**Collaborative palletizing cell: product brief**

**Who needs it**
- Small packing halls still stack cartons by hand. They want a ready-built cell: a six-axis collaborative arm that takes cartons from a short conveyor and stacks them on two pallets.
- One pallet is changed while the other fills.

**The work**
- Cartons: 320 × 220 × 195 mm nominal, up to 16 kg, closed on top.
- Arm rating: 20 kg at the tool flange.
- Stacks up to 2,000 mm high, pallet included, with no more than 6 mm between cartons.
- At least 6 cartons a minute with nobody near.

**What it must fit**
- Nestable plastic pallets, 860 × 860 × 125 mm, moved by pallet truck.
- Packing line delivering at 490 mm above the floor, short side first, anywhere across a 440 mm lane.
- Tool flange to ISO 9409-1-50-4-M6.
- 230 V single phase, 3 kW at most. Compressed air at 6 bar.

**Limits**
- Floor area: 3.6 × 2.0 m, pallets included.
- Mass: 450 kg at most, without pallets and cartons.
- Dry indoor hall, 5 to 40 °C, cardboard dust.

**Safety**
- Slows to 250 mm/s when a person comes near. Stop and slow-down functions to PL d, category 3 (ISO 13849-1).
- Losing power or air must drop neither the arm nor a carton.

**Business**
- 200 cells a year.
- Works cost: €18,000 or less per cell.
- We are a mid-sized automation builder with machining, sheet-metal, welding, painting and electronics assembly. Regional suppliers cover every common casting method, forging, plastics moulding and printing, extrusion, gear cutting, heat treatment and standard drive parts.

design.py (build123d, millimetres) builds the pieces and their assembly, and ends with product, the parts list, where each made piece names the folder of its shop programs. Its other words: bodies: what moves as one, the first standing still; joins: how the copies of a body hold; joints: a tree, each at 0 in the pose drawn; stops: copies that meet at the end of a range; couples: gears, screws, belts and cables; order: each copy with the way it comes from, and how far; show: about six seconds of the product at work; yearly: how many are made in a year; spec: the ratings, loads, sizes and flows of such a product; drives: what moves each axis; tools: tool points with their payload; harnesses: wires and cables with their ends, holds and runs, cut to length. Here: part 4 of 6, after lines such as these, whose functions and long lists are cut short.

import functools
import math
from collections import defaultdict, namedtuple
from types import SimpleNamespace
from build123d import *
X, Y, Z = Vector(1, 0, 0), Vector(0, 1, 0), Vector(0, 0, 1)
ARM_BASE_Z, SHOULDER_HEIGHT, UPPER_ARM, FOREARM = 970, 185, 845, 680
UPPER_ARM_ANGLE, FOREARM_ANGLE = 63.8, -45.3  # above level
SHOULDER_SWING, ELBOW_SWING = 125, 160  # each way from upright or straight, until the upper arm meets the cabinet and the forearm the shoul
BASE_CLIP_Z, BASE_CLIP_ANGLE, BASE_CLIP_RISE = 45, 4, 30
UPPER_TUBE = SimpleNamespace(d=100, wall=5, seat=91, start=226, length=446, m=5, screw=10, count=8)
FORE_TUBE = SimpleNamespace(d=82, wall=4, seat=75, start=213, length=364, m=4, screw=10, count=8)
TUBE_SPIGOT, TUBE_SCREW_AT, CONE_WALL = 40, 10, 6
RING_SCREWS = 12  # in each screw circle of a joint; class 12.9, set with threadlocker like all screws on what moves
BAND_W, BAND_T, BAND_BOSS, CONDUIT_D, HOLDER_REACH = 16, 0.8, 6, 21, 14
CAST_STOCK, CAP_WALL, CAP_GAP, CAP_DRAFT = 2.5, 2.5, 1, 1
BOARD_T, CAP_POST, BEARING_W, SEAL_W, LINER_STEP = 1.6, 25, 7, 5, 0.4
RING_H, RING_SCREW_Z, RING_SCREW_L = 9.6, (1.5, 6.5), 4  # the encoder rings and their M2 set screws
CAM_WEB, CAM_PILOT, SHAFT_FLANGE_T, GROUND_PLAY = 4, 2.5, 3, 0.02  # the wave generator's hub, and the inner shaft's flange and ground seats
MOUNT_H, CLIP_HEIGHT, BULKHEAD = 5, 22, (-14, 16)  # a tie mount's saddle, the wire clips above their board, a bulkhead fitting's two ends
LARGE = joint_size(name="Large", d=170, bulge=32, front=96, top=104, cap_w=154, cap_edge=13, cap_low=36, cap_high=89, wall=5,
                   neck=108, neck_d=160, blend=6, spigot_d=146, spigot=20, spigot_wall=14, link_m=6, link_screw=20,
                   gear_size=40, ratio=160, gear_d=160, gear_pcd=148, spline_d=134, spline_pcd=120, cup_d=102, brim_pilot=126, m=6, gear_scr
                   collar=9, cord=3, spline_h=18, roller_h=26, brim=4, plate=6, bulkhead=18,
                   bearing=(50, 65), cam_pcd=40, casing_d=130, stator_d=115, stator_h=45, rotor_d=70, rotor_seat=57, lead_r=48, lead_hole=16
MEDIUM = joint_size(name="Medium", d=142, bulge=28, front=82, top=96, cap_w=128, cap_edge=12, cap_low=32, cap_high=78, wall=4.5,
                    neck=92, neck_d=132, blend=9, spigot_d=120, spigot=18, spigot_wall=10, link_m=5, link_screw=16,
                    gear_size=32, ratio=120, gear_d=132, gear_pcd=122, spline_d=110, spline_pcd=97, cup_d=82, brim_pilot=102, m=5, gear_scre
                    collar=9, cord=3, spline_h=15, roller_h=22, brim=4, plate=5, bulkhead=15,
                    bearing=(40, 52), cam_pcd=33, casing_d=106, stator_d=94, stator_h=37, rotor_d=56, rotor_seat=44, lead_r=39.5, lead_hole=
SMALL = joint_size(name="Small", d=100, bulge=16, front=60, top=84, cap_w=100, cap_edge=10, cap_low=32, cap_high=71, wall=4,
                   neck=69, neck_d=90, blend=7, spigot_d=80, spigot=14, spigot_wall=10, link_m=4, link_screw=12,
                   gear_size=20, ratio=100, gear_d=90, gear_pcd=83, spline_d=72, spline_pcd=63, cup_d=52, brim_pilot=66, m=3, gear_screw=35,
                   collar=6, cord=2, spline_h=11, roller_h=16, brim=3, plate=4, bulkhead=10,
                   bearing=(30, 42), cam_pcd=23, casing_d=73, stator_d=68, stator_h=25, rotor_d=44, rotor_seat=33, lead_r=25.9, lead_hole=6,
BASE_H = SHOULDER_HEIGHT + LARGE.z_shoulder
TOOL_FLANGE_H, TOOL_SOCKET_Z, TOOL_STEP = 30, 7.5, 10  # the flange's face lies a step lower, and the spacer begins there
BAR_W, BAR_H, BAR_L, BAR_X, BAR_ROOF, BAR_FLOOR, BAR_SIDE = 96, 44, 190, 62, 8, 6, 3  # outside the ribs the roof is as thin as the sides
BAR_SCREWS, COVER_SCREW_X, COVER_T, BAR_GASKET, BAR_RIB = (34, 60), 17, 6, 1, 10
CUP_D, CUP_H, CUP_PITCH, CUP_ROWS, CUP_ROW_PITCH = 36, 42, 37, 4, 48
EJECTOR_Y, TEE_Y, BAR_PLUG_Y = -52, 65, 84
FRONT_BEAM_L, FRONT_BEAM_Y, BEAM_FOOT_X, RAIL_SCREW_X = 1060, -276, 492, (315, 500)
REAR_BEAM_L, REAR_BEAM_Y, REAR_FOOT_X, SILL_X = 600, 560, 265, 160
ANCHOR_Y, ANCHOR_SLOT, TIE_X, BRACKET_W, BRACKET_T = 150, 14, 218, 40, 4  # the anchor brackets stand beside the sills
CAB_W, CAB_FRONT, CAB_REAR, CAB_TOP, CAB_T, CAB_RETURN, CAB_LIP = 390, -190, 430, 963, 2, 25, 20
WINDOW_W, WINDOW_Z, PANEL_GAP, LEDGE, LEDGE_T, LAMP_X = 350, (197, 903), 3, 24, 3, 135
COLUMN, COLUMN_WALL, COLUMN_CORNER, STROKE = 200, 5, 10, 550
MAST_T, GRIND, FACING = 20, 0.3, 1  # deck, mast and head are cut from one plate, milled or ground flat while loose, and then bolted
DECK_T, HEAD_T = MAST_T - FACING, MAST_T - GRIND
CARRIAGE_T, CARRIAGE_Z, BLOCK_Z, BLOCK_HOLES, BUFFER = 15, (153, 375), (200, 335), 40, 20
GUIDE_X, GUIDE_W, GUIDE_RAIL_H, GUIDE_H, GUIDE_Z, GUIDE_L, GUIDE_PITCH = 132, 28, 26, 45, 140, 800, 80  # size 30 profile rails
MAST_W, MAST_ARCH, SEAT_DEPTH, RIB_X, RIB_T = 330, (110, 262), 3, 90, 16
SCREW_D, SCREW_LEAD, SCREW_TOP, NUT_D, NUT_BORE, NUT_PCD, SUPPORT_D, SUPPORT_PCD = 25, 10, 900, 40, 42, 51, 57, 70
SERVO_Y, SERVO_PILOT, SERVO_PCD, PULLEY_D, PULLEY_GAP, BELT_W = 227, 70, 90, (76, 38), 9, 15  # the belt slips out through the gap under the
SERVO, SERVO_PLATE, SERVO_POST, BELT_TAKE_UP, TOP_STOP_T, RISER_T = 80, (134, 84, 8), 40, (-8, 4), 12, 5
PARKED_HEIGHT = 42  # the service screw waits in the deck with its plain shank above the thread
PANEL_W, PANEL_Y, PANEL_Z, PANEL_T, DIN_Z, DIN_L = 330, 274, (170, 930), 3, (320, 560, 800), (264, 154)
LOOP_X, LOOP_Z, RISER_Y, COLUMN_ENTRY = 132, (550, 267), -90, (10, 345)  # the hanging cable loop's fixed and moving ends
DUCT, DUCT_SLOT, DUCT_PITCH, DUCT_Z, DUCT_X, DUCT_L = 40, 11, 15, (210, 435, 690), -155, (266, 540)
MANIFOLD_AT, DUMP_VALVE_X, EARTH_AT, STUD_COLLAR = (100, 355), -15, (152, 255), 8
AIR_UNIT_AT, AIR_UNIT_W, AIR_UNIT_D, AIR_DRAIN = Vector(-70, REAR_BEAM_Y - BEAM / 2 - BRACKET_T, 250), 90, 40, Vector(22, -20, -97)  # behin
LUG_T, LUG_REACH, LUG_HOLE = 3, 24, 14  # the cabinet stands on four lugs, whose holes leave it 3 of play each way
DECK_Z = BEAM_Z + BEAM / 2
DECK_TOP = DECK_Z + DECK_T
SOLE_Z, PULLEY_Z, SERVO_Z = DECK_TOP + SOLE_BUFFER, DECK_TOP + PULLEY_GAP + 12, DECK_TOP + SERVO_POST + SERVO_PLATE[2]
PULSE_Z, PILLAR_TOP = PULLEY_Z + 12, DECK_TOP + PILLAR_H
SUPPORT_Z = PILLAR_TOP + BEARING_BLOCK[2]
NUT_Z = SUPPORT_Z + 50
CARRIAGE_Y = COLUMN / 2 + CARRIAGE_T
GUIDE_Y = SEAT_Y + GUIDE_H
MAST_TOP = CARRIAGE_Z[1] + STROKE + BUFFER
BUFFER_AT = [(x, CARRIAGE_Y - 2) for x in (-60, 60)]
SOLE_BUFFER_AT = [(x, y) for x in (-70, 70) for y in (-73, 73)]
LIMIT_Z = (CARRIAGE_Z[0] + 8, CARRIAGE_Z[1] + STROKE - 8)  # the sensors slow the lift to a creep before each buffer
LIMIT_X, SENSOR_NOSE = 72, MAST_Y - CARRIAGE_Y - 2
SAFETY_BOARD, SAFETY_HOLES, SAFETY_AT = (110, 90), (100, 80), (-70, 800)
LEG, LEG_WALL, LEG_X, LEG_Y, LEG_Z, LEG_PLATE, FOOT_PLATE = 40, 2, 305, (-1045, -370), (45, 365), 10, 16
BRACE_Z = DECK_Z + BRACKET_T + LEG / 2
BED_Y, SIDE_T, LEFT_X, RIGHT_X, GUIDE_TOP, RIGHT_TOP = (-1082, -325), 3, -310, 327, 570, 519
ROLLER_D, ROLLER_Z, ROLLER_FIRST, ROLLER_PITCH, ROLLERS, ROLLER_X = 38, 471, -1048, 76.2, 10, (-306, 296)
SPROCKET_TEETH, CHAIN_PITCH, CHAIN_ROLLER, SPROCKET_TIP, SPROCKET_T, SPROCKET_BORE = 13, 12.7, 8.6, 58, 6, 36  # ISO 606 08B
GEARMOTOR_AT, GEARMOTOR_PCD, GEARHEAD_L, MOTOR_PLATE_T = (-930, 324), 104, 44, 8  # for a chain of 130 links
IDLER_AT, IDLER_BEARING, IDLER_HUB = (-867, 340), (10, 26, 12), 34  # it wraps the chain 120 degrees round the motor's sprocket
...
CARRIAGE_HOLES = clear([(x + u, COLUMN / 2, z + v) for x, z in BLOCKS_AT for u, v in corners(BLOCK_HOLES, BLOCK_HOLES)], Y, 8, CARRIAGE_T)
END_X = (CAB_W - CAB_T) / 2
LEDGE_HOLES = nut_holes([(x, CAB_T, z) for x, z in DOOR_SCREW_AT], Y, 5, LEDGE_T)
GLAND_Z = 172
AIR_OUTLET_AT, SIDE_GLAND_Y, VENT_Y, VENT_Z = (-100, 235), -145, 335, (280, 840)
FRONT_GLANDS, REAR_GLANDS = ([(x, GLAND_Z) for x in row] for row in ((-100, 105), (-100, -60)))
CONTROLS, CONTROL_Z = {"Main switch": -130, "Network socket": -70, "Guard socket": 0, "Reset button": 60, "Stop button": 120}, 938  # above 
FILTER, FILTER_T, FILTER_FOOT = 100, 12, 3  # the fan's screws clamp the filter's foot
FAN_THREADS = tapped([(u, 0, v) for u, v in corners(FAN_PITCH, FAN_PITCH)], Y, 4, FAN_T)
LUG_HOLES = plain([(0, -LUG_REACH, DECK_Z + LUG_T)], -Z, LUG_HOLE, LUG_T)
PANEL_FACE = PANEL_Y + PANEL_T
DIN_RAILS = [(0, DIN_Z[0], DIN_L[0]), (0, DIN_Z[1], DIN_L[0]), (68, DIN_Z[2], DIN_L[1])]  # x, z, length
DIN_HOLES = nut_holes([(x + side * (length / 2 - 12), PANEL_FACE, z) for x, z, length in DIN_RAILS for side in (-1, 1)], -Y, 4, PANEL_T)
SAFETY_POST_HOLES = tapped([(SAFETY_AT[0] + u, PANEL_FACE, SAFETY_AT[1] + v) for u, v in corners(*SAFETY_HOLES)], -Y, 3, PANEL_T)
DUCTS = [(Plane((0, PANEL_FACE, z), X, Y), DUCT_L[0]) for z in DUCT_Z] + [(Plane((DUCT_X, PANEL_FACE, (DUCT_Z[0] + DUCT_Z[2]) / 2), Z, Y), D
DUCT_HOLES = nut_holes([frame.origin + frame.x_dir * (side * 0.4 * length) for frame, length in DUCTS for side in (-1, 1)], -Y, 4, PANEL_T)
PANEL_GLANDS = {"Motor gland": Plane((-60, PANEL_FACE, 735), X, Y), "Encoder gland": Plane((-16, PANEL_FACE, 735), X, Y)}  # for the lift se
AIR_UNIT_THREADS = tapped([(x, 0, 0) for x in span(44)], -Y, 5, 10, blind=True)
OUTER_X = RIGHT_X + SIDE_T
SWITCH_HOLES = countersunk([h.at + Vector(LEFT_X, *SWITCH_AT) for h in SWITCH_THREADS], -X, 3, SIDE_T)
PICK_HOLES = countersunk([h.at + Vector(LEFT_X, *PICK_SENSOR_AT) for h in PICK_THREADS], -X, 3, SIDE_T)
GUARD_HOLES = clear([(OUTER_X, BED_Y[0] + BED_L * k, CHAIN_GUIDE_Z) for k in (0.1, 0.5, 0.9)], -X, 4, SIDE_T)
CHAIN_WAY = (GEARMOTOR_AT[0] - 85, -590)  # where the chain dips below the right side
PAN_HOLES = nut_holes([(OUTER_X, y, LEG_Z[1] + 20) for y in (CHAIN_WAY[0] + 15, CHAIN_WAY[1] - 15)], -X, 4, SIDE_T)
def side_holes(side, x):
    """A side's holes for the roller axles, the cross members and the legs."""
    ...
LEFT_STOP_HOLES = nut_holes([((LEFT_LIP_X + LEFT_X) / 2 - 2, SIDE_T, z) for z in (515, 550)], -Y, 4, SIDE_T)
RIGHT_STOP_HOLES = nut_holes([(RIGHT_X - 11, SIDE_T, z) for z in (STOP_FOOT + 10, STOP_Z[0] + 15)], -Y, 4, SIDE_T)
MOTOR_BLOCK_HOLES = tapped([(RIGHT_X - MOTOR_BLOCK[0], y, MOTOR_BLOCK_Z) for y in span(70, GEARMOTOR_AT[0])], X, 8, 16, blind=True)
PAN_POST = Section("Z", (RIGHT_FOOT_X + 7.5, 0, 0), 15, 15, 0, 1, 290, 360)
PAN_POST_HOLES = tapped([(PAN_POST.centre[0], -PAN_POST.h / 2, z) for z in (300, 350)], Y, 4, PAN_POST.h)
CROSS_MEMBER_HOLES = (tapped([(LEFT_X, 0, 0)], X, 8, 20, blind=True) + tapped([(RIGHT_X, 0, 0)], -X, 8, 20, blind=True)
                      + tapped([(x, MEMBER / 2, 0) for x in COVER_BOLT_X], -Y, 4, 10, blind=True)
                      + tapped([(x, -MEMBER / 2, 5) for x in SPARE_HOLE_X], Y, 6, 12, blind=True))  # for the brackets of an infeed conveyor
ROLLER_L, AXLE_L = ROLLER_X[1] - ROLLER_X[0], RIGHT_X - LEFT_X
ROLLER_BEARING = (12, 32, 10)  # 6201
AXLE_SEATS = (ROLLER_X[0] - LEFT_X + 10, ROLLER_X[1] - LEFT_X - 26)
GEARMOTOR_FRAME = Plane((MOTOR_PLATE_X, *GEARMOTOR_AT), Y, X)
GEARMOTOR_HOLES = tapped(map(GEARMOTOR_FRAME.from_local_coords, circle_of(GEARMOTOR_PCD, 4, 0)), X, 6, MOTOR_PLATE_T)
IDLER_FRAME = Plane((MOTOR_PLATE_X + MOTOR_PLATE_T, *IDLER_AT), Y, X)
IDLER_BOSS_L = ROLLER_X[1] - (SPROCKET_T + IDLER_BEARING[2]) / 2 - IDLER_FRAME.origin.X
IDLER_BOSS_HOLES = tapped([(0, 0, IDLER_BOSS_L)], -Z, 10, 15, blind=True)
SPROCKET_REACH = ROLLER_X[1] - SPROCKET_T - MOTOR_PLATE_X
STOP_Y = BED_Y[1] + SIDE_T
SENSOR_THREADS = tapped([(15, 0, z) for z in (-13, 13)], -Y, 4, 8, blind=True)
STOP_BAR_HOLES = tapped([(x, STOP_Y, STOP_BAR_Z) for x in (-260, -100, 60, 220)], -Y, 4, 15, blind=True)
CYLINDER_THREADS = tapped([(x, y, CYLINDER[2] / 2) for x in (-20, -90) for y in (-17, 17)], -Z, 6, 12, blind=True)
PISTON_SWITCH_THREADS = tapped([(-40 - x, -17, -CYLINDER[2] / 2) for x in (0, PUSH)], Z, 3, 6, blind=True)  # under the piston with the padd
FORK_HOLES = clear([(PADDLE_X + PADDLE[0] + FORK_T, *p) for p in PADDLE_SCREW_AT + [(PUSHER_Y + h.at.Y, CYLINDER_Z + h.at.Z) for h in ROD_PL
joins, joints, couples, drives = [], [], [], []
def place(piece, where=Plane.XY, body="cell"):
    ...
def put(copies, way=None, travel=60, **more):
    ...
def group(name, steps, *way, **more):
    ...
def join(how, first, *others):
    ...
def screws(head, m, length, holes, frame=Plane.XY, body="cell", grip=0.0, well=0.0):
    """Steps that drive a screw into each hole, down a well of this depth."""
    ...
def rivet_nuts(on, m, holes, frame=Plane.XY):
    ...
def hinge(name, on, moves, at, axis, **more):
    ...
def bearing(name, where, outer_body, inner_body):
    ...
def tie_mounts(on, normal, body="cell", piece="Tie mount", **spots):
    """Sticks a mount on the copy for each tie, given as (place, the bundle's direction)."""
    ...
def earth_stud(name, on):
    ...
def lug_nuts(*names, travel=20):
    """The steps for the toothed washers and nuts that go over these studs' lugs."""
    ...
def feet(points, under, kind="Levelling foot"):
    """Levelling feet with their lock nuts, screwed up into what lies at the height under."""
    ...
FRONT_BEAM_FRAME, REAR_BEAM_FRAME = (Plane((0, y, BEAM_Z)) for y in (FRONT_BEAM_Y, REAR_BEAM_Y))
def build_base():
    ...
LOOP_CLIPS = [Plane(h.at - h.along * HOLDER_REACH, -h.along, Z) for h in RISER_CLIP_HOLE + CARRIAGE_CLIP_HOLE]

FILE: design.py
def build_lift():
    deck, mast = place("Deck plate"), place("Mast plate")
    ribs = [place("Mast rib", (side * RIB_X, 0, 0)) for side in (-1, 1)]
    dowels = [place("Dowel 8x24", MAST_DOWELS[0] - Z * 12), place("Diamond pin 8x24", MAST_DOWELS[1])]
    pins = [place("Dowel 8x24", Plane(h.at + Y * MAST_T, z_dir=-Y)) for h in RAIL_PIN_HOLES]
    join("press", deck, *dowels)
    join("press", mast, *pins)
    steps = [put(deck), put(dowels, Z, 30), put(mast, Z), put(ribs, Y), *screws("Cap", 8, 35, RIB_SCREW_HOLES + FOOT_SCREW_HOLES), put(pins, -Y, 30),
             put([place("Limit sensor", Plane((LIMIT_X, CARRIAGE_Y + 2, z), z_dir=Y)) for z in LIMIT_Z], -Y, 40)]
    for side in (-1, 1):
        frame = Plane((side * GUIDE_X, GUIDE_Y, GUIDE_Z))
        steps.append(put(place("Guide rail", frame), -Y))
        steps += screws("Cap", 8, 30, [h for h in GUIDE_HOLES if h.at.X * side > 0], grip=GUIDE_RAIL_H - 12)
        steps += [put(place("Guide block", frame.offset(z - GUIDE_Z), "column"), Z, GUIDE_L) for z in BLOCK_Z]
    steps.append(put([place("Sole buffer", (*p, DECK_TOP)) for p in SOLE_BUFFER_AT], Z, 30))
    steps += [put(place("Sensor bracket"), Z), *screws("Cap", 5, 10, SENSOR_FOOT_HOLES, grip=LUG_T), put(place("Belt sensor", BELT_SENSOR), X, 40)]

    tube, head, collar, sole, carriage, bracket = (place(name, body="column") for name in ("Column tube", "Column head", "Column collar", "Column sole", "Carriage plate", "Nut bracket"))
    join("weld", tube, collar, sole, carriage)
    join("glue", collar, head)
    screw, nut = place("Ball screw", body="ball screw"), place("Ball nut", Z * NUT_Z, "column")
    glands = [place("Column grommet", Plane(h.at, z_dir=X), "column") for h in COLUMN_HOLES[:1]]
    pulleys = [place("Screw pulley", Z * PULLEY_Z, "ball screw"), place("Motor pulley", (0, SERVO_Y, PULLEY_Z), "lift motor")]
    join("press", tube, *glands)
    join("press", "Support inner rings-1", screw)  # a push fit that the locknut draws against the shoulder
    join("press", screw, pulleys[0])  # both pulleys sit on keys, and their set screws hold them
    join("press", "Lift servo shaft-1", pulleys[1])
    support = [put(place("Bearing block")), put([place("Screw support", Z * SUPPORT_Z), place("Support inner rings", Z * SUPPORT_Z, "ball screw")], Z), *screws("Cap", 6, 35, SUPPORT_HOLES, grip=21)]
    column = [put(tube), put(collar, Z), put(sole, -Z), put(carriage, Y), put(head, Z), *screws("Countersunk", 10, 30, HEAD_SCREW_HOLES, body="column"),
              put(bracket, Y, 180), *screws("Cap", 8, 25, EAR_HOLES, body="column"), put(glands, X, 30), put(place("Conduit holder", LOOP_CLIPS[1], "column"), -Y, 220),
              put(tie_mounts(tube, -X, "column", **{name: ((COLUMN / 2 - COLUMN_WALL, COLUMN_ENTRY[0], z), Z) for name, z in (("column_low", 560), ("column", 840))}),
                  path=[[-55, 0, 0], [0, 0, 440]]),
              put([screw, nut], -Z, 780), *screws("Cap", 6, 25, NUT_HOLES, body="column", grip=12), *group("screw bearing", support, -Z, 140),
              put(place("Screw locknut", Z * (SUPPORT_Z - 35), "ball screw"), -Z, 80),
              put([place("Screw brake", Z * PILLAR_TOP), place("Screw brake disc", Z * PILLAR_TOP, "ball screw")], -Z, 70), *screws("Cap", 4, 25, SCREW_BRAKE_HOLES, Plane(Z * PILLAR_TOP)),
              put(place("Pulse wheel", Z * PULSE_Z, "ball screw"), -Z), put(pulleys[0], -Z)]
    steps += [put([place("Bearing pillar", h.at + Z * DECK_T) for h in PILLAR_HOLES], Z), *group("column", column, Z, 900),
              *screws("Cap", 8, 20, CARRIAGE_HOLES, body="column"), *screws("Cap", 10, 100, PILLAR_HOLES)]

    servo = [put(place("Servo plate")), put([place("Lift servo", (0, SERVO_Y, SERVO_Z)), place("Lift servo shaft", (0, SERVO_Y, SERVO_Z), "lift motor")], Z),
             *screws("Cap", 6, 16, SERVO_HOLES, grip=10), put(pulleys[1], -Z)]
    steps += [put([place(f"Spacer M8x{SERVO_POST}", h.at) for h in SERVO_POST_HOLES], Z, 20), *group("servo", servo, Y, 150),
              put([place("Wide washer M8", (h.at.X, h.at.Y, SERVO_Z)) for h in SERVO_POST_HOLES], Y, 120), *screws("Cap", 8, 20, SERVO_POST_HOLES, grip=SERVO_Z - DECK_TOP + 2),
              put(place("Lift belt", Z * PULLEY_Z), in_place="wound"), *screws("Cap", 16, 80, PARKING_HOLE, grip=PARKED_HEIGHT)]
    steps += group("top stop", [put(place("Top stop")), put([place("Rubber buffer", Plane((*p, MAST_TOP), z_dir=-Z)) for p in BUFFER_AT], -Z, 20)], Z, 80)
    steps += screws("Countersunk", 8, 25, STOP_PLATE_HOLES[2:])
    steps += [put(place("Cable riser"), Z), *screws("Cap", 6, 16, RISER_HOLES, grip=RISER_T), put(place("Conduit holder", LOOP_CLIPS[0]), path=[[0, 15, 0], [80, 0, 0]])]
    steps.append(earth_stud("Frame earth", deck))
    steps += [put(place("Air manifold", (*MANIFOLD_AT, DECK_TOP)), Y, 150), put(place("Dump valve", (DUMP_VALVE_X, MANIFOLD_AT[1], DECK_TOP)), Z, 150),
              *screws("Cap", 5, 10, MANIFOLD_HOLES + DUMP_VALVE_HOLES, grip=3)]
    edge, y = MAST_W / 2, MAST_MIDDLE
    steps += [put(tie_mounts(mast, X, trunk=((edge, y, 640), -Y), right_lamp=((edge, y, 915), Y)), X, 40), put(tie_mounts(mast, -X, buzzer=((-edge, y, 915), Y)), -X, 40),
              put(tie_mounts(deck, Z, deck_rear=((-90, MANIFOLD_AT[1], DECK_TOP), -X), deck_side=((-140, 40, DECK_TOP), polar(1, -60)),
                             deck_front=((-150, -75, DECK_TOP), polar(1, -60))), path=[[0, 0, 5], [-40, 0, 0]])]

    joints.append({"name": "lift", "type": "slide", "on": "cell", "moves": "column", "at": [0, GUIDE_Y - 15, sum(BLOCK_Z) / 2], "axis": [0, 0, 1], "range": [0, STROKE]})
    hinge("ball screw", "cell", "ball screw", (0, 0, SUPPORT_Z), Z)
    hinge("lift motor", "cell", "lift motor", (0, SERVO_Y, SERVO_Z + 15), Z)
    couples.append({"follows": "ball screw", "drive": "lift", "ratio": -360 / SCREW_LEAD, "between": [screw, nut], "unit": True})
    couples.append({"follows": "lift motor", "drive": "ball screw", "between": pulleys[::-1], "belt": "Lift belt-1"})
    drives.append({"joint": "lift", "by": ["Lift servo-1", "Lift servo shaft-1"], "rated": 2500, "peak": 7000, "speed": 100, "brake": True})
    return group("lift", steps, Z, 200) + screws("Cap", 10, 45, DECK_BOLT_HOLES)


DinUnit = namedtuple("DinUnit", "x row w h depth grams bought")
DIN_UNITS = {
    "Mains breaker": DinUnit([112], 0, 36, 85, 70, 250, "two-pole circuit breaker C16, 230 V"),
    "Earth terminals": DinUnit([81], 0, 25, 60, 45, 70, "four bridged earth terminals 4 mm2, four clamps each"),
    "Mains terminals": DinUnit([60], 0, 13, 60, 45, 35, "two separate terminals 4 mm2 32 A, four clamps each, for L2 and N2"),
    "Drive terminals": DinUnit([46], 0, 13, 60, 45, 35, "two separate terminals 4 mm2 32 A, four clamps each, for L4 and N4"),
    "Supply terminals": DinUnit([32.5], 0, 13, 60, 45, 40, "two separate terminals 4 mm2 32 A under a warning cover, for L and N"),
    "Contactor": DinUnit([3, -43], 0, 45, 80, 85, 350, "safety contactor 25 A with mirror contact, coil 24 V 3 W"),
    "Conveyor inverter": DinUnit([-98], 0, 64, 130, 115, 800, "frequency inverter 230 V 0.4 kW with CAN and safe torque off"),
    "Arm supply": DinUnit([64], 1, 130, 125, 135, 3900, "power supply 230 V to 48 V 40 A, with electronic fuse (20 A, 60 A for 4 s), brake chopper and resistor"),
    "Lift drive": DinUnit([-40], 1, 50, 150, 135, 1200, "servo drive 230 V 750 W with CAN, safe torque off, a pulse input, and a 24 V input for its logic and two brake outputs"),
    "Control supply": DinUnit([-100], 1, 40, 125, 113, 650, "power supply 230 V to 24 V 5 A"),
    "Controller": DinUnit([85], 2, 104, 100, 90, 900, "fanless robot controller 24 V 25 W with CAN FD, Ethernet and digital I/O, each output limited to 0.5 A"),
    "Speed monitor": DinUnit([12], 2, 35, 100, 90, 280, "safety controller PL d category 3, 24 V 4 W, with two tested OSSD inputs, two safe inputs, safe speed monitoring over CAN and two relay outputs"),
}
SAFETY_FRAME = Plane((SAFETY_AT[0], PANEL_FACE + CAP_POST, SAFETY_AT[1]), -X, Y)


def duct_name(length):
    return "Level duct" if length == DUCT_L[0] else "Upright duct"


def build_electrics():
    steps = [put(place("Electrical panel")), earth_stud("Panel earth", "Electrical panel-1"), *rivet_nuts("Electrical panel-1", 4, DIN_HOLES + DUCT_HOLES)]
    rails = [place("Long DIN rail" if length > 200 else "Short DIN rail", (x, PANEL_FACE, z)) for x, z, length in DIN_RAILS]
    steps += [put(rails, Y, 20), *screws("Button", 4, 12, DIN_HOLES, grip=1)]
    for name, unit in DIN_UNITS.items():
        units = [place(name, (x, PANEL_FACE, DIN_Z[unit.row])) for x in unit.x]
        join("snap", rails[unit.row], *units)
        steps.append(put(units, Y, 30))
    steps += [put([place("Spacer M3x25", Plane(h.at, z_dir=Y)) for h in SAFETY_POST_HOLES], Y, 20), put(place("Safety board", SAFETY_FRAME), Y, 30)]
    steps += screws("Button", 3, 8, SAFETY_POST_HOLES, grip=CAP_POST + BOARD_T)
    steps += [put([place(name, frame) for name, frame in PANEL_GLANDS.items()], Y, 30), put([place("Gland nut", frame.offset(-PANEL_T - 4)) for frame in PANEL_GLANDS.values()], -Y, 20)]
    steps += [put(place(duct_name(length), frame), Y, 150) for frame, length in DUCTS] + screws("Button", 4, 12, DUCT_HOLES, grip=1.5) + lug_nuts("Panel earth")
    steps.append(put(tie_mounts("Electrical panel-1", Y, hose=((152, PANEL_FACE, 420), Z), panel_top=((-40, PANEL_FACE, 895), X)), Y, 150))
    steps = group("electrical panel", steps, path=[[0, 12, 0], [0, 0, 80], [0, 200, 0]])
    steps += [s for side in (-1, 1) for s in screws("Button", 6, 12, RIB_HOLES, Plane((side * RIB_X, 0, 0)), grip=PANEL_T)]
    lids = [place(duct_name(length) + " lid", frame) for frame, length in DUCTS]
    for lid in lids:
        join("clamp", lid.replace(" lid", ""), lid)  # it snaps over beads that are not drawn
    return steps + [put(lids, path=[[0, 8, 0], [-400, 0, 0]])]


CABINET_ENDS = [Plane((0, CAB_FRONT, 0)), Plane((0, CAB_REAR, 0), -X, Z)]
FAN_FRAME = Plane((CAB_T - CAB_W / 2, VENT_Y, VENT_Z[1]), -Y, Z)
CONTROL_FRAMES = {name: Plane((-x, CAB_REAR, CONTROL_Z), X, Y) for name, x in CONTROLS.items()}
AIR_OUTLET = Plane((AIR_OUTLET_AT[0], CAB_FRONT + 0.5, AIR_OUTLET_AT[1]), z_dir=-Y)


def build_cabinet():
    ends = [place(name, frame) for name, frame in zip(("Cabinet front", "Cabinet rear"), CABINET_ENDS)]
    ledges = [place("Panel ledge", frame) for frame in CABINET_ENDS]
    sides, top = [place("Fan side", (-END_X, 0, 0)), place("Cabinet side", (END_X, 0, 0))], place("Cabinet top", (0, 0, CAB_TOP))
    for end, ledge in zip(ends, ledges):
        join("weld", end, ledge, top, *sides)
    lug_frames = [Plane(frame.origin + X * (side * SILL_X), frame.x_dir, Z) for frame in CABINET_ENDS for side in (-1, 1)]
    lugs = [place("Cabinet lug", frame) for frame in lug_frames]
    join("weld", ends[0], *lugs[:2])
    join("weld", ends[1], *lugs[2:])
    wiper = place("Column wiper", (0, 0, CAB_TOP - CAB_T))
    join("glue", top, wiper)
    steps = [put(ends[0]), put(ledges[0], Y), put(sides, Y), *group("cabinet rear", [put(ends[1]), put(ledges[1], -Y)], Y, 60), put(top, Z),
             put(lugs[:2], -Y), put(lugs[2:], Y), put(wiper, -Z, 900)]
    steps += [earth_stud("Cabinet earth", sides[1]), earth_stud("Front earth", ends[0])]
    steps += [s for ledge, frame in zip(ledges, CABINET_ENDS) for s in rivet_nuts(ledge, 5, LEDGE_HOLES, frame)]
    for side, names in ((-1, ["Buzzer"]), (1, ["Signal lamp", "Lamp dome"])):
        signal = [place(name, (side * LAMP_X, 0, CAB_TOP)) for name in names]
        steps += [put(signal, Z, 40), put(place("Panel nut", (side * LAMP_X, 0, CAB_TOP - CAB_T - 5)), -Z, 30)]
    walls = [("Small cable gland", -Y, [(x, CAB_FRONT, z) for x, z in FRONT_GLANDS]), ("Cable gland", Y, [(-x, CAB_REAR, z) for x, z in REAR_GLANDS]),
             *[("Sensor gland", X * side, [(side * CAB_W / 2, SIDE_GLAND_Y, GLAND_Z)]) for side in (-1, 1)]]
    for kind, out, points in walls:
        steps += [put([place(kind, Plane(p, z_dir=out)) for p in points], out, 15),
                  put([place("Gland nut", Plane(p, z_dir=-out).offset(CAB_T)) for p in points], path=[list(out * -30), [0, 0, -100]])]
    steps += [put([place(name, frame) for name, frame in CONTROL_FRAMES.items()], Y, 50), put([place("Panel nut", frame.offset(-CAB_T - 5)) for frame in CONTROL_FRAMES.values()], -Y, 40),
              put(place("Bridging plug", CONTROL_FRAMES["Guard socket"]), Y, 20), put(place("Cabinet fan", FAN_FRAME), X), put(place("Fan filter", FAN_FRAME), -X, 20),
              *screws("Button", 4, 16, FAN_THREADS, FAN_FRAME, grip=CAB_T + FILTER_FOOT),
              put(tie_mounts(sides[1], -X, **{name: ((CAB_W / 2 - CAB_T, 385, z), -Z) for name, z in (("wall_top", 770), ("wall_low", 490))}), -X, 20)]
    holes = [h._replace(at=frame.from_local_coords(h.at)) for frame in lug_frames for h in LUG_HOLES]
    steps = [*group("cabinet", steps, Z, 900), put([place("Wide washer M8", h.at) for h in holes], Z, 20), *screws("Cap", 8, 20, holes, grip=2)]
    return steps + lug_nuts("Frame earth") + lug_nuts("Cabinet earth", travel=60)


def close_cabinet():
    front = [put(place("Front panel", CABINET_ENDS[0])), put(place("Air bulkhead", AIR_OUTLET), -Y, 20), put(place("Gland nut", AIR_OUTLET.offset(0.5 - CAB_T - 4)), Y, 20)]
    steps = [*group("front panel", front, -Y, 30), put(place("Rear panel", CABINET_ENDS[1]), path=[[0, 30, 0], [-400, 0, 0]])]
    return steps + [s for frame in CABINET_ENDS for s in screws("Button", 5, 12, LEDGE_HOLES, frame, grip=CAB_T - 0.5)]


def build_air_unit():
    steps = [put(place("Air bracket")), put(place("Air unit", AIR_UNIT_AT), -Y), *screws("Button", 5, 12, AIR_UNIT_THREADS, Plane(AIR_UNIT_AT), grip=BRACKET_T)]
    return group("air unit", steps, Z) + screws("Cap", 8, 20, AIR_NUT_HOLES, REAR_BEAM_FRAME, grip=BRACKET_T)


# The arm. Each module lies with z toward its cap and x along its neck; its output is clocked to the link that it carries.
UP_ARM, FORE = (Vector(math.cos(math.radians(a)), 0, math.sin(math.radians(a))) for a in (UPPER_ARM_ANGLE, FOREARM_ANGLE))
J1_AT = Z * (ARM_BASE_Z + SHOULDER_HEIGHT)
J2_AT = J1_AT - Y * (LARGE.neck - LARGE.z_shoulder)
J3_AT = J2_AT + UP_ARM * UPPER_ARM
J4_AT = J3_AT + Y * (MEDIUM.neck - MEDIUM.z_shoulder)
J5_AT = J4_AT + FORE * FOREARM
J6_AT = J5_AT - Y * (SMALL.neck - SMALL.z_shoulder)
TOOL = Plane(J6_AT + Z * (SMALL.z_shoulder - TOOL_FLANGE_H))
Module = namedtuple("Module", "name size case out case_body out_body range speed rated peak")
MODULES = [Module(name, j, Plane(at, neck, cap), Plane(at, clock, cap), *rest) for name, j, at, cap, neck, clock, *rest in (
    ("J1", LARGE, J1_AT, Z, -Y, X, "shoulder", "column", (-360, 360), 120, 586, 841),
    ("J2", LARGE, J2_AT, -Y, UP_ARM, Z, "upper arm", "shoulder", span(2 * SHOULDER_SWING, 90 - UPPER_ARM_ANGLE), 120, 586, 841),
    ("J3", MEDIUM, J3_AT, -Y, -UP_ARM, FORE, "upper arm", "elbow", span(2 * ELBOW_SWING, UPPER_ARM_ANGLE - FOREARM_ANGLE), 150, 281, 459),
    ("J4", MEDIUM, J4_AT, -FORE, -Y, Y, "elbow", "forearm", (-360, 360), 180, 281, 459),
    ("J5", SMALL, J5_AT, Y, -FORE, Z, "forearm", "wrist", (-360, 360), 180, 64, 107),
    ("J6", SMALL, J6_AT, Z, Y, X, "wrist", "tool", (-360, 360), 180, 64, 107))]
LINKS = ["column", "shoulder", "upper arm", "elbow", "forearm", "wrist", "tool"]
BULKHEADS = [Plane(h.at + Z * ARM_BASE_Z, z_dir=-h.along) for h in BASE_GLAND_HOLES]
CLIP_BORES = (9, 9, 6, 6, 5, 5, 2)  # for the wires that come to each joint, and those that leave the last
inside = {}  # for each module, its copies by their short names


def within(module, *points):
    return [module.case.from_local_coords(Vector(p)) for p in points]


def facing(module, way):
    return within(module, way)[0] - module.case.origin


def by_shaft(module, side):
    """Whether the wires from the base (side 1), or those to the tool (side -1), take the hollow shaft and not the neck."""
    return side * (LINKS.index(module.case_body) - LINKS.index(module.out_body)) > 0

def build_module(module):
    """The steps that build one joint on the bench, as the group of its name."""
    name, j, case, out = module[:4]
    rear, back, own, rotor = j.rear, case.z_dir, {}, f"{name} rotor"
    for kind in ("housing", "motor casing", "adapter plate", "stator", "flexspline", "roller outer ring", "cap gasket", "cap"):
        own[kind] = place(f"{j.name} {kind}", case, module.case_body)
    for kind in ("circular spline", "roller inner ring", "output flange", "inner shaft"):
        own[kind] = place(f"{j.name} {kind}", out, module.out_body)
    for kind in ("motor shaft", "rotor", "wave generator"):
        own[kind] = place(f"{j.name} {kind}", case, rotor)
    for family, kind, z, body in ((j, "shaft seal", j.z_bearing - 2 - SEAL_W, module.case_body), (j, "brim seal", j.z_adapter + brim_groove(j)[2] / 2, module.case_body),
                                  (j, "ring nut", j.z_nut, module.case_body), (j, "snap ring", j.z_bearing, rotor), (j, "inner seal", j.z_spline + 1, rotor),
                                  (j, "dust seal", dust_groove(j)[1], module.out_body), (rear, "wave spring", j.z_wall + BEARING_W - 0.1, module.case_body),
                                  (rear, "motor encoder ring", j.z_rings, rotor), (rear, "output encoder ring", j.z_rings, module.out_body),
                                  (rear, "cable liner", j.z_rings + 9, module.out_body), (rear, "cable grommet", j.z_spline - 10 - SHAFT_FLANGE_T, module.out_body)):
        own[kind] = place(f"{family.name} {kind}", case.offset(z), body)
    for kind, z, body in (("brake", j.z_brake, module.case_body), ("brake disc", j.z_brake, rotor), ("drive board", j.z_board, module.case_body)):
        own[kind] = place(f"{rear.drive} {kind}", case.offset(z), body)
    pin_at = out.from_local_coords(clocking_hole(j, Z, 0)[0].at)
    dowel = place(f"Diamond pin {j.m}x{2 * j.m + 2}", Plane(pin_at, pin_at - out.offset(j.z_spline).origin, back), module.out_body)
    front_bearing = bearing(f"{j.name} front bearing", case.offset(j.z_bearing), module.case_body, rotor)
    rear_bearing = bearing(f"{rear.name} rear bearing", case.offset(j.z_wall), module.case_body, rotor)
    lower, upper = ([place(f"Spacer M{rear.m}x{round(z1 - z0)}", Plane(case.from_local_coords(p), case.x_dir, back), module.case_body) for p in posts_at(j, z0)]
                    for z0, z1 in ((j.z_brake, j.z_board), (j.z_board + BOARD_T, j.z_boss)))
    for side, bore in zip((1, -1), CLIP_BORES[MODULES.index(module):]):
        post = side * by_shaft(module, side)
        own[side] = place(f"Wire clip M{rear.m} {bore} mm", Plane(within(module, posts_at(j, j.z_board + CLIP_HEIGHT)[post])[0], facing(module, polar(side, 120 * post)), back), module.case_body)
        join("clamp", upper[post], own[side])
    inside[name] = own
    join("glue", own["motor casing"], own["stator"])
    join("glue", own["motor shaft"], own["rotor"])
    join("press", own["motor shaft"], front_bearing[1], rear_bearing[1])
    join("press", own["adapter plate"], own["shaft seal"])
    join("press", own["inner shaft"], own["cable liner"], own["cable grommet"])
    join("press", own["wave generator"], own["inner seal"])
    join("glue", own["inner shaft"], own["output flange"])  # anaerobic sealant keeps the grease from creeping through these two pilots
    join("glue", own["motor shaft"], own["wave generator"])
    join("press", own["output flange"], dowel)
    join("glue", own["housing"], own["cap gasket"])

    adapter = [put(own["adapter plate"]), put(front_bearing, back, 30), put(own["ring nut"], back, 20), put(own["brim seal"], -back, 20)]
    shaft = [put(own["motor shaft"]), put(own["rotor"], back, 100), put(rear_bearing, back), *group(f"{name} adapter", adapter, -back, 70),
             put(own["snap ring"], -back, 50), put(own["shaft seal"], -back, 50)]
    motor = [put(own["motor casing"]), put(own["stator"], -back, 70), put(own["wave spring"], -back, 80), *group(f"{name} shaft", shaft, -back, 110),
             put([own["brake"], own["brake disc"]], back, 40), *screws("Cap", rear.m, rear.brake_screw, brake_holes(rear), case.offset(j.z_brake), module.case_body),
             put(own["motor encoder ring"], back, 20), *screws("Set", 2, RING_SCREW_L, ring_screw_holes(rear)[:1], case.offset(j.z_rings), rotor, well=15), put(lower, back, 45)]
    cooling = []
    if rear.bridged:
        bridge, pad = (place(kind, case.offset(j.z_brake), module.case_body) for kind in ("Heat bridge", "Gap pad"))
        join("glue", bridge, pad)
        cooling = [put(bridge, back, 60), *screws("Cap", 3, 30, BRIDGE_HOLES, case.offset(j.z_brake), module.case_body, well=10), put(pad, back, 30)]
    output = [put(own["output flange"]), put(own["dust seal"], back, 15), put(dowel, back, 20)]
    steps = [put(own["housing"]), *group(f"{name} motor", motor, -back, 180),
             put([own[kind] for kind in ("flexspline", "roller outer ring", "roller inner ring", "circular spline", "wave generator")], -back, 80),
             *screws("Cap", j.m, j.gear_screw, gear_holes(j, j.z_roller + 2, 0), case, module.case_body), *screws("Cap", 3, 10, motor_shaft_holes(j), case, rotor, grip=CAM_WEB),
             put(own["inner seal"], -back, 30), *group(f"{name} output", output, -back, 40), *screws("Cap", j.m, j.flange_screw, output_flange_holes(j)[:RING_SCREWS], out, module.out_body),
             put(own["inner shaft"], -back, 190), *screws("Cap", 3, 8, inner_shaft_holes(j), out, module.out_body, well=j.spigot), put(own["cable grommet"], -back, 40),
             put(own["output encoder ring"], back), *screws("Set", 2, RING_SCREW_L, ring_screw_holes(rear)[1:], case.offset(j.z_rings), module.out_body, well=20),
             *cooling, put(own["cable liner"], back), put(own["drive board"], back), put(upper, back, 40),
             put([own[1], own[-1]], back, 20), put(own["cap gasket"], back, 80)]

    on, moves = sorted((module.case_body, module.out_body), key=LINKS.index)
    hinge(name, on, moves, case.offset(j.z_roller + j.roller_h / 2).origin, back, range=list(module.range))
    hinge(rotor, module.case_body, rotor, case.origin, back)
    ratio = (j.ratio + 1) * (1 if moves == module.out_body else -1)  # the flexspline is held and the circular spline turns
    couples.append({"follows": rotor, "drive": name, "ratio": ratio, "between": [own["wave generator"], own["circular spline"]], "unit": True})
    drives.append({"joint": name, "by": [own["stator"], own["rotor"]], "rated": module.rated, "peak": module.peak, "speed": module.speed, "brake": True})
    return steps


def link_screws(j, frame, body):
    """The screws round a socket, and the ring that is stretched over the joint and let down on their heads."""
    return screws("Countersunk", j.link_m, j.link_screw, socket_holes(j), frame, body) + [put(place(f"{j.name} neck ring", frame, body), in_place="opened")]


def neck_of(module):
    return Plane(module.case.origin + module.case.x_dir * module.size.neck, module.case.z_dir, -module.case.x_dir)


def build_link(names, tube, origin, along, body):
    """A tube, bonded and screwed onto its two flared ends."""
    frame = Plane(origin + along * tube.start, Y, along)
    (first, first_end), middle, (last, last_end) = names
    ends = [place(first, frame.offset(-first_end.length), body), place(last, Plane(frame.offset(tube.length + last_end.length).origin, Y, -along), body)]
    pipe = place(middle, frame, body)
    join("glue", pipe, *ends)
    return group(body + " link", [put(ends[0]), put(pipe, along), put(ends[1], along), *screws("Countersunk", tube.m, tube.screw, link_tube_holes(tube), frame, body)], along, 40)


def build_arm():
    j1, j2, j3, j4, j5, j6 = MODULES
    base_frame, flange = Plane.XY.offset(ARM_BASE_Z), place("Tool flange", TOOL, "tool")
    dowels = [place("Dowel 8x24", BASE_DOWELS[0] + Z * (ARM_BASE_Z - 12), "column"), place("Diamond pin 8x24", BASE_DOWELS[1] + Z * ARM_BASE_Z, "column")]
    join("press", "Column head-1", *dowels)
    steps = [put(dowels, Z, 30), put(place("Arm base", base_frame, "column"), Z), *screws("Cap", 8, 30, BASE_BOLT_HOLES, base_frame, "column")]
    steps += [put(place(name, frame, "column"), frame.z_dir, 20) for name, frame in zip(("Valve bulkhead", "Air bulkhead"), BULKHEADS)]
    steps += group("J1", build_module(j1), Z, 40) + link_screws(LARGE, Plane(Z * (ARM_BASE_Z + BASE_H), X, -Z), "column")
    steps += group("J2", build_module(j2), -Y, 40) + link_screws(LARGE, neck_of(j1), "shoulder")
    steps += build_link((("Shoulder link end", SHOULDER_END), "Upper arm tube", ("Elbow link end", ELBOW_END)), UPPER_TUBE, J2_AT, UP_ARM, "upper arm")
    steps += link_screws(LARGE, neck_of(j2), "upper arm")
    steps += group("J3", build_module(j3), UP_ARM, 40) + link_screws(MEDIUM, neck_of(j3), "upper arm")
    steps += group("J4", build_module(j4), Y, 40) + link_screws(MEDIUM, neck_of(j4), "elbow")
    steps += build_link((("Forearm link end", FOREARM_END), "Forearm tube", ("Wrist link end", WRIST_END)), FORE_TUBE, J4_AT, FORE, "forearm")
    steps += link_screws(MEDIUM, Plane(J4_AT - FORE * MEDIUM.z_shoulder, Y, FORE), "forearm")
    steps += group("J5", build_module(j5), FORE, 40) + link_screws(SMALL, neck_of(j5), "forearm")
    steps += group("J6", build_module(j6), -Y, 40) + link_screws(SMALL, neck_of(j6), "wrist")
    socket = place("Tool socket", Plane(TOOL.from_local_coords(TOOL_PLUG_HOLE[0].at), z_dir=Y), "tool")
    steps += group("tool flange", [put(flange), put(socket, Y, 30)], -Z, 30)
    return steps + link_screws(SMALL, Plane(TOOL.origin + Z * TOOL_FLANGE_H, X, -Z), "tool")


# A band clamp sits at a distance along its link; out is the way of its first boss, and each conduit holder has its boss's angle from there and a turn on its stud
Band = namedtuple("Band", "name tube origin along distance out holders body")
UP_NORMAL, FORE_NORMAL, SECOND_BOSS = UP_ARM.cross(Y), FORE.cross(Y), -90
BANDS = [Band("Upper arm band", UPPER_TUBE, J2_AT, UP_ARM, UPPER_TUBE.start + TUBE_SCREW_AT, (Y * 6 - UP_NORMAL).normalized(), [(0, -40)], "upper arm"),
         Band("Elbow band", UPPER_TUBE, J2_AT, UP_ARM, UPPER_TUBE.start + UPPER_TUBE.length - TUBE_SCREW_AT, (UP_NORMAL * 2 - Y).normalized(), [(0, -27), (SECOND_BOSS, 65)], "upper arm"),
         Band("Forearm band", FORE_TUBE, J4_AT, FORE, FORE_TUBE.start + TUBE_SCREW_AT, (Y * 3 - FORE_NORMAL).normalized(), [(0, -25)], "forearm"),
         Band("Forearm band", FORE_TUBE, J4_AT, FORE, FORE_TUBE.start + FORE_TUBE.length - TUBE_SCREW_AT, (Y * 2 - FORE_NORMAL).normalized(), [(0, 25)], "forearm")]


def holders_of(band):
    middle, reach = band.origin + band.along * band.distance, band.tube.d / 2 + BAND_T + BAND_BOSS + HOLDER_REACH
    ways = [(band.out.rotate(Axis((0, 0, 0), band.along), angle), swivel) for angle, swivel in band.holders]
    return [Plane(middle + out * reach, out, band.along.rotate(Axis((0, 0, 0), out), swivel)) for out, swivel in ways]


HOLDERS = dict(zip(("band 1", "band 2", "ring", "band 3", "band 4"), (frame for band in BANDS for frame in holders_of(band))))
BASE_CLIP = Plane(polar(LARGE.neck_d / 2 + HOLDER_REACH, BASE_CLIP_ANGLE, ARM_BASE_Z + BASE_CLIP_Z), polar(1, BASE_CLIP_ANGLE),
                  polar(1, BASE_CLIP_ANGLE + 90, math.tan(math.radians(BASE_CLIP_RISE))))
HOSE_MOUNTS = {"under_wrist": ("J5", J5_AT + Y * 10 + FORE * (SMALL.bulge - 2), -FORE_NORMAL, -Y * 6 - FORE),  # housing, place in its middle plane, way out and the tubes' direction
               "valve_in": ("J6", J6_AT + Vector(0, -SMALL.bulge / 2, -5), -X, Z), "valve_out": ("J6", J6_AT + Vector(0, -SMALL.bulge / 4, -28), X, -Y - Z)}
VALVE = Plane(J6_AT + Z * (SMALL.top + VALVE_PLATE_T), X, Z)


def dress_arm():
    steps = []
    for module in MODULES:
        j, case = module.size, module.case
        steps.append(put(inside[module.name]["cap"], case.z_dir, 80))
        if j is not SMALL:
            steps += screws("Button", 3, 8, cap_screw_holes(j), case, module.case_body)
        elif module is not MODULES[-1]:
            steps += screws("Cap", j.rear.m, 8, clear(posts_at(j, j.z_boss + CAP_WALL), -Z, j.rear.m, 0), case, module.case_body)
    crown = MODULES[-1].case.offset(SMALL.top)
    steps += [put(place("Valve plate", crown, "wrist"), Z, 20), *screws("Cap", 3, 18, VALVE_PLATE_HOLES[2:], crown, "wrist")]
    steps += [put([place(name, VALVE, "wrist") for name in ("Gripper valve", "Valve coil")], Z, 20), *screws("Cap", 3, 8, VALVE_PLATE_HOLES[:2], crown, "wrist", grip=4)]
    for name, (joint, at, out, along) in HOSE_MOUNTS.items():
        steps.append(put(tie_mounts(inside[joint]["housing"], out, "wrist" if joint == "J6" else "forearm", "Hose mount", **{name: (at + out * SMALL.r, along)}), out, 10))
    for band in BANDS:
        clamp = place(band.name, Plane(band.origin + band.along * band.distance, band.out, band.along), band.body)
        join("clamp", "Upper arm tube-1" if band.tube is UPPER_TUBE else "Forearm tube-1", clamp)
        steps += [put(clamp, in_place="opened"), *(put(place("Conduit holder", frame, band.body), frame.x_dir, 20) for frame in holders_of(band))]
    return steps + [put(place("Conduit holder", BASE_CLIP, "column"), BASE_CLIP.x_dir, 20)]


def build_gripper():
    """The gripper is built, plumbed and leak-tested on the bench, and goes onto the spacer's dowels as one unit."""
    spacer, dowel = place("Tool spacer", TOOL, "tool"), place("Dowel 6x12", TOOL.origin + TOOL_DOWEL - Z * 6, "tool")
    dowels = [place("Dowel 6x12", TOOL.origin + h.at - Z * 4, "tool") for h in GRIP_DOWEL_HOLES]
    join("press", "Tool flange-1", dowel)
    join("press", spacer, *dowels)
    steps = [put(place("Gripper plate", TOOL, "tool"))]
    for side, name in ((-1, "left bar"), (1, "right bar")):
        frame = Plane(TOOL.origin + Vector(side * BAR_X, 0, BAR_TOP))
        bar = [put(place("Vacuum bar", frame, "tool"))]
        for way in (-Y, Y):
            end = Plane(frame.origin + way * (BAR_L / 2), Z.cross(way), way)
            bar += [put(place("Bar gasket", end, "tool"), way, 15), put(place("Bar cover", end.offset(0.8 * BAR_GASKET), "tool"), way, 15),
                    *screws("Button", 4, 16, BAR_COVER_HOLES, end.offset(0.8 * BAR_GASKET), "tool")]
        bar += [put([place("Suction cup", frame.origin + h.at, "tool") for h in CUP_HOLES], -Z, 15), put(place("Port plug", Plane(frame.origin + GAUGE_PORT[0].at, z_dir=Z), "tool"), Z, 15)]
        steps += group(name, bar, -Z, 20) + screws("Cap", 5, 16, [h for h in PLATE_BAR_HOLES if h.at.X * side > 0], TOOL, "tool")
        steps.append(put([place("Ejector", Plane(frame.origin + Y * EJECTOR_Y, X * side, Z), "tool"), place("Vacuum switch", frame.origin - Y * EJECTOR_Y, "tool")], Z, 15))
    steps += [put(place(name, TOOL.origin + h.at, "tool"), Z, 15) for name, h in zip(("Tee fitting", "Release tee"), TEE_HOLES)]
    return [put(dowel, -Z, 20), *group("tool spacer", [put(spacer), put(dowels, -Z, 20)], -Z, 20), *screws("Cap", 6, 40, SPACER_BOLT_HOLES, TOOL, "tool"),
            *group("gripper", steps, -Z, 60), *screws("Countersunk", 6, 16, PLATE_SPACER_HOLES, TOOL, "tool", well=BAR_H + CUP_H)]


def build_conveyor():
    steps = []
    for y in LEG_Y:
        brace = place("Stand brace", (0, y, BRACE_Z))
        steps.append(put(brace, Z))
        for side in (-1, 1):
            leg, plate = place("Stand leg", (side * LEG_X, y, 0)), place("Foot plate", (side * LEG_X, y, LEG_Z[0]))
            cap = place("Leg cap", (side * LEG_X, y, LEG_Z[1] - LEG_PLATE))
            join("weld", leg, brace, plate, cap)
            steps += [put(leg, X * side), put(plate, -Z, 20), put(cap, Z, 20)]
    steps += feet([(side * LEG_X, y) for side in (-1, 1) for y in LEG_Y], LEG_Z[0])

    left, right, pusher_cover = place("Left side"), place("Right side"), place("Pusher cover")
    front, rear = (0, BED_Y[0] - SIDE_T, 0), (0, BED_Y[1], 0)
    left_ends, right_ends = ([place(f"{hand} front plate", front), place(f"{hand} rear plate", rear)] for hand in ("Left", "Right"))
    motor_block, shield, pusher_end = place("Motor block"), place("Chain shield"), place("Pusher end")
    gussets = [place("Pusher gusset", (0, y, 0)) for y in span(ROLLER_PITCH, PUSHER_Y)]
    motor = [place("Gearmotor", GEARMOTOR_FRAME), place("Gearmotor shaft", GEARMOTOR_FRAME, "conveyor drive")]
    drive_sprocket = place("Motor sprocket", GEARMOTOR_FRAME.offset(SPROCKET_REACH), "conveyor drive")
    join("weld", left, *left_ends, pusher_cover, *gussets)
    join("weld", pusher_cover, pusher_end, *gussets)
    join("weld", right, *right_ends, motor_block, shield)
    posts = [place("Pan post", (0, y + side * PAN_POST.h / 2, 0)) for y, side in zip(CHAIN_WAY, (1, -1))]
    join("weld", shield, *posts)
    join("press", motor[1], drive_sprocket)  # on a key, and its set screws hold it
    steps += group("guide side", [put(left), put(left_ends[0], -Y), put(left_ends[1], Y), put(pusher_cover, -Z), put(pusher_end, -X), put(gussets, X, 200),
                                  *rivet_nuts(left_ends[1], 4, LEFT_STOP_HOLES, Plane(rear))], Z, 100)
    steps.append(put([place("Cross member", (0, y, MEMBER_Z)) for y in MEMBER_Y], Z, 170))
    motor_plate, boss, idler_seat = place("Motor plate"), place("Idler boss", IDLER_FRAME), IDLER_FRAME.offset(IDLER_BOSS_L)
    idler = [place("Idler sprocket", idler_seat, "chain idler"), place("Idler inner ring", idler_seat)]
    join("weld", motor_plate, boss)
    gearmotor = [put(motor_plate), put(boss, X, 20), put(motor, -X), *screws("Cap", 6, 50, GEARMOTOR_HOLES, grip=GEARHEAD_L)]
    steps += group("drive side", [put(right), put(motor_block, -X, 80), put(shield, -X), put(posts, -Z), put(right_ends[0], -Y), put(right_ends[1], Y),
                                  earth_stud("Conveyor earth", right_ends[1]), *rivet_nuts(right, 4, PAN_HOLES),
                                  *rivet_nuts(right_ends[1], 4, RIGHT_STOP_HOLES, Plane(rear)), *group("gearmotor", gearmotor, -X, 60),
                                  *screws("Cap", 8, 20, MOTOR_BLOCK_HOLES, grip=MOTOR_PLATE_T), put(drive_sprocket, X), put(idler, -Z, 80),
                                  *screws("Cap", 10, 25, IDLER_BOSS_HOLES, IDLER_FRAME, grip=IDLER_BEARING[2])], X, 230)
    holes = [side_holes(-1, LEFT_X - SIDE_T), side_holes(1, OUTER_X)]
    steps += [s for side in holes for s in screws("Button", 6, 12, side[ROLLERS + 2:]) + screws("Button", 8, 20, side[ROLLERS:ROLLERS + 2])]

    frame = Plane((CYLINDER_X, PUSHER_Y, CYLINDER_Z))
    cylinder = [place("Pusher cylinder", frame), place("Cylinder rods", frame, "pusher")]
    steps += [put(cylinder, -Z, 320), *screws("Button", 6, 12, CYLINDER_THREADS, frame, grip=SIDE_T),
              put([place("Piston switch", frame.origin + h.at) for h in PISTON_SWITCH_THREADS], -Z, 30), *screws("Cap", 3, 10, PISTON_SWITCH_THREADS, frame, grip=PISTON_SWITCH[2]),
              put(place("Pusher fork", body="pusher"), Z, 260), *screws("Cap", 6, 16, FORK_HOLES[4:], body="pusher")]
    joints.append({"name": "pusher", "type": "slide", "on": "cell", "moves": "pusher", "at": list(frame.origin), "axis": [-1, 0, 0], "range": [0, PUSHER_STROKE]})
    drives.append({"joint": "pusher", "by": cylinder, "rated": 120, "peak": 132, "speed": 300})  # at 3.5 bar

    steps += [put(place("Motor cover"), -Z, 200), *screws("Button", 4, 8, CROSS_MEMBER_HOLES[2:4], Plane((0, MEMBER_Y[0], MEMBER_Z)), grip=GUARD_T)]
    for k, y in enumerate(ROLLER_Y, 1):
        name, axle_frame, frame = f"roller {k}", Plane((LEFT_X, y, ROLLER_Z), -Z, X), Plane((ROLLER_X[0], y, ROLLER_Z), -Z, X)
        axle, tube, sprocket = place("Roller axle", axle_frame), place("Roller tube", frame, name), place("Roller sprocket", frame.offset(ROLLER_L - SPROCKET_T), name)
        near, far = (bearing("Roller bearing", axle_frame.offset(z), name, "cell") for z in (AXLE_SEATS[0] - ROLLER_BEARING[2], AXLE_SEATS[1]))
        join("weld", tube, sprocket)
        join("press", tube, near[0], far[0])
        join("press", axle, near[1], far[1])
        steps += group(name, [put(tube), put(sprocket, X, 20), put(near, -X, 20), put(axle, X, AXLE_L), put(far, X, 80)], Z, 140)
        hinge(name, "cell", name, (0, y, ROLLER_Z), -X)
        couples.append({"follows": name, "drive": "conveyor", "between": [sprocket, drive_sprocket], "belt": "Roller chain-1"})
    steps += [s for side in holes for s in screws("Button", 6, 12, side[:ROLLERS])]
    steps += [put(place("Roller chain", (ROLLER_X[1] - SPROCKET_T / 2, 0, 0)), in_place="wound"),
              put(place("Paddle", body="pusher"), Z, 80), *screws("Cap", 6, 16, FORK_HOLES[:4], body="pusher")]
    hinge("conveyor", "cell", "conveyor drive", GEARMOTOR_FRAME.origin, -X)
    hinge("chain idler", "cell", "chain idler", idler_seat.offset(IDLER_BEARING[2] / 2).origin, -X)
    couples.append({"follows": "chain idler", "drive": "conveyor", "between": [idler[0], drive_sprocket], "belt": "Roller chain-1", "crossed": True})
    drives.append({"joint": "conveyor", "by": motor, "rated": 12, "peak": 20, "speed": 750})

    guard, guard_end, pan = place("Chain guard"), place("Guard end"), place("Chain pan")
    pan_ends = [place("Pan end", (0, y, 0)) for y in (CHAIN_WAY[0] - GUARD_T, CHAIN_WAY[1])]
    join("weld", guard, guard_end)
    join("weld", pan, *pan_ends)
    steps += [put(place("Chain guide"), Z), *group("guard", [put(guard), put(guard_end, -Y, 20)], Z, 80), *screws("Button", 4, 16, GUARD_HOLES, grip=GUARD_T)]
    steps += group("pan", [put(pan), put(pan_ends[0], -Y), put(pan_ends[1], Y)], X, 80) + screws("Button", 4, 12, PAN_HOLES, grip=GUARD_T)
    for y, way in zip(CHAIN_WAY, (Y, -Y)):
        steps += screws("Button", 4, 8, clear([(h.at.X, y, h.at.Z) for h in PAN_POST_HOLES], way, 4, 0), grip=GUARD_T)

    frame = Plane((SENSOR_AT[0], STOP_Y, SENSOR_AT[1]))
    steps += group("end stop", [put(place("End stop")), put(place("Carton sensor", frame), -Y, 20), *screws("Button", 4, 8, SENSOR_THREADS, frame, grip=SIDE_T),
                                put(place("Stop bar"), -Y, 30), *screws("Button", 4, 16, STOP_BAR_HOLES, grip=SIDE_T)], Y, 60)
    steps += screws("Button", 4, 12, LEFT_STOP_HOLES + RIGHT_STOP_HOLES, Plane(rear), grip=SIDE_T)
    box_at = Vector(LEFT_X - SIDE_T, *SWITCH_AT)
    steps += [put([place("Switch box", box_at), place("Switch lid", box_at), place("Switch knob", box_at + Vector(-52, 0, 29))], -X), *screws("Countersunk", 3, 10, SWITCH_HOLES)]
    steps += [put(place("Pick sensor", (LEFT_X - SIDE_T, *PICK_SENSOR_AT)), -X), *screws("Countersunk", 3, 10, PICK_HOLES)]

    steps += [put(tie_mounts(brace, Z, signals=((-60, LEG_Y[1], BRACE_Z + LEG / 2), -Y), motor=((110, LEG_Y[1], BRACE_Z + LEG / 2), -Y)), path=[[0, 0, 5], [0, 100, 0]]),
              put(tie_mounts(left, -Z, side_rear=((-292, -650, LEG_Z[1]), -Y), side_front=((-292, -900, LEG_Z[1]), -Y)), path=[[0, 0, -5], [-80, 0, 0]]),
              put(tie_mounts(left, -X, guide=((LEFT_X - SIDE_T, PICK_SENSOR_AT[0] - 10, MEMBER_Z), Z)), -X, 40),
              put(tie_mounts(cylinder[0], -Z, cylinder=((CYLINDER_X - 95, PUSHER_Y - 17, CYLINDER_Z - CYLINDER[2] / 2), -X)), -Z, 40),
              put(tie_mounts("End stop-1", -Y, sensor=((-10, STOP_Y, SENSOR_AT[1]), X)), path=[[0, -STOP_BAR_W - 5, 0], [0, 0, 80]])]

    plates = [Plane((side * TIE_X, FRONT_BEAM_Y, DECK_Z)) for side in (-1, 1)]
    return ([put([place("Tie plate", frame) for frame in plates], Z, 20), *screws("Cap", 8, 20, FRONT_BEAM_HOLES[4:8], FRONT_BEAM_FRAME, grip=BRACKET_T)]
            + group("conveyor", steps, -Y, 150) + [s for frame in plates for s in screws("Cap", 8, 16, TIE_PLATE_HOLES, frame, grip=LEG_WALL, well=LEG)]
            + [put([place("Nut M8", frame.origin + Vector(0, TIE_BOLT_Y, -6.8)) for frame in plates], -Z, 15)] + lug_nuts("Front earth", "Conveyor earth"))


def layer_of_cartons(x, z, crosswise_first):
    """Seven cartons: a file of three lying crosswise beside two files of two."""
    long, short = CARTON[0] + CARTON_GAP, CARTON[1] + CARTON_GAP
    layer = []
    for crosswise in ((True, False, False) if crosswise_first else (False, False, True)):
        w, depth, count = (long, short, 3) if crosswise else (short, long, 2)
        layer += [Plane((x + w / 2, STACK_FRONT + (k + 0.5) * depth, z), X if crosswise else Y, Z) for k in range(count)]
        x += w
    return layer


def overlap(a, b):
    """How far two cartons, given by their frames, lie over each other in plan."""
    half = [Vector(*(CARTON[:2] if abs(frame.x_dir.X) > 0.5 else CARTON[1::-1])) / 2 for frame in (a, b)]
    return min(half[0].X + half[1].X - abs(a.origin.X - b.origin.X), half[0].Y + half[1].Y - abs(a.origin.Y - b.origin.Y))


PICK = Vector(LEFT_X + 12 + CARTON[1] / 2, STOP_Y - STOP_BAR_W - CARTON[0] / 2, ROLLER_Z + ROLLER_D / 2)
DROP = layer_of_cartons(STACK_X[1], PALLET_H + 3 * CARTON[2], True)[0].origin
SWING_AT = (PICK + DROP) / 2 + Z.cross(DROP - PICK) / 2  # a quarter turn about this point takes the waiting carton to its place

def load_cell():
    """Each pallet stands on the floor against the front beam; a pallet truck draws it out to the rear."""
    steps = []
    for name, side, x, layers in zip(("left pallet", "right pallet"), (-1, 1), STACK_X, ((True, False, True, False, True), (True, False, False))):
        at = [side * PALLET_X, PALLET_FRONT + PALLET / 2, 0]
        under = {place("Pallet", at, name): Plane.XY}
        steps.append(put(under, Y, PALLET))
        joints.append({"name": name, "type": "slide", "on": "cell", "moves": name, "at": at, "axis": [0, 1, 0], "range": [0, PALLET], "loose": True})
        for k, crosswise_first in enumerate(layers):
            layer = {place("Carton", frame, name): frame for frame in layer_of_cartons(x, PALLET_H + k * CARTON[2], crosswise_first)}
            for carton, frame in layer.items():
                for below in (copy for copy, spot in under.items() if k == 0 or overlap(spot, frame) > 10):
                    join("rests", below, carton)
            steps.append(put(layer, Z, 30))
            under = layer
    joints.append({"name": "carton", "type": "turn-slide", "on": "cell", "moves": "carton", "at": list(SWING_AT), "axis": [0, 0, 1], "range": {"slide": [0, 450], "turn": [0, 90]},
                   "after": {"carton.slide": 380}, "loose": True})
    return steps + [put(place("Carton", Plane(PICK, Y, Z), "carton"), Z, 120)]


order = (build_base() + build_lift() + build_electrics() + build_cabinet() + build_air_unit() + build_arm() + dress_arm() + build_gripper() + build_conveyor()
         + close_cabinet() + load_cell())

# ---------------------------------------------------------------- one cycle of work
CUP_LIPS = TOOL.origin + Z * (BAR_TOP - BAR_H - CUP_H)


def over_carton(turn, rise, lift, roll=0):
    """The axes' values that hold the cups level, rise above the waiting carton's top, after turn degrees of its swing."""
    wrist = SWING_AT + (PICK - SWING_AT).rotate(Axis.Z, turn) + Z * (CARTON[2] + rise + J6_AT.Z - CUP_LIPS.Z)
    out, up = math.sqrt(wrist.X ** 2 + wrist.Y ** 2 - J6_AT.Y ** 2), wrist.Z - J2_AT.Z - lift
    heading = math.degrees(math.atan2(wrist.Y, wrist.X) - math.atan2(J6_AT.Y, out))
    bend = math.acos((out ** 2 + up ** 2 - UPPER_ARM ** 2 - FOREARM ** 2) / (2 * UPPER_ARM * FOREARM))
    upper = math.degrees(math.atan2(up, out) + math.atan2(FOREARM * math.sin(bend), UPPER_ARM + FOREARM * math.cos(bend)))
    shoulder, pitch = upper - UPPER_ARM_ANGLE, upper - math.degrees(bend) - FOREARM_ANGLE
    return {"lift": lift, "J1": heading, "J2": shoulder, "J3": pitch - shoulder, "J4": roll, "J5": pitch, "J6": turn - 90 - heading}


def carry(turn, rise, lift, seconds):
    return {"move": {**over_carton(turn, rise + 1, lift), "carton.turn": turn, "carton.slide": rise}, "seconds": seconds}


show = [{"move": {**over_carton(0, 300, 0), "conveyor": 900, "pusher": PADDLE_X - PICK.X - CARTON[1] / 2}, "seconds": 1.3},
        {"move": {**over_carton(0, 100, 0), "pusher": 0}, "seconds": 0.9}, carry(0, 0, 0, 0.3), carry(0, 110, 80, 0.8), carry(0, 330, 150, 0.7),
        carry(45, 380, 220, 0.7), carry(90, 380, 290, 0.7), carry(90, DROP.Z - PICK.Z, 290, 0.5), {"move": over_carton(90, 480, 290), "seconds": 0.5},
        {"move": {"lift": 200, "J1": 0, "J2": 0, "J3": 0, "J4": 30, "J5": 0, "J6": 0}, "seconds": 0.9}, {"move": {"lift": 150, "J4": 0}, "seconds": 0.5}]
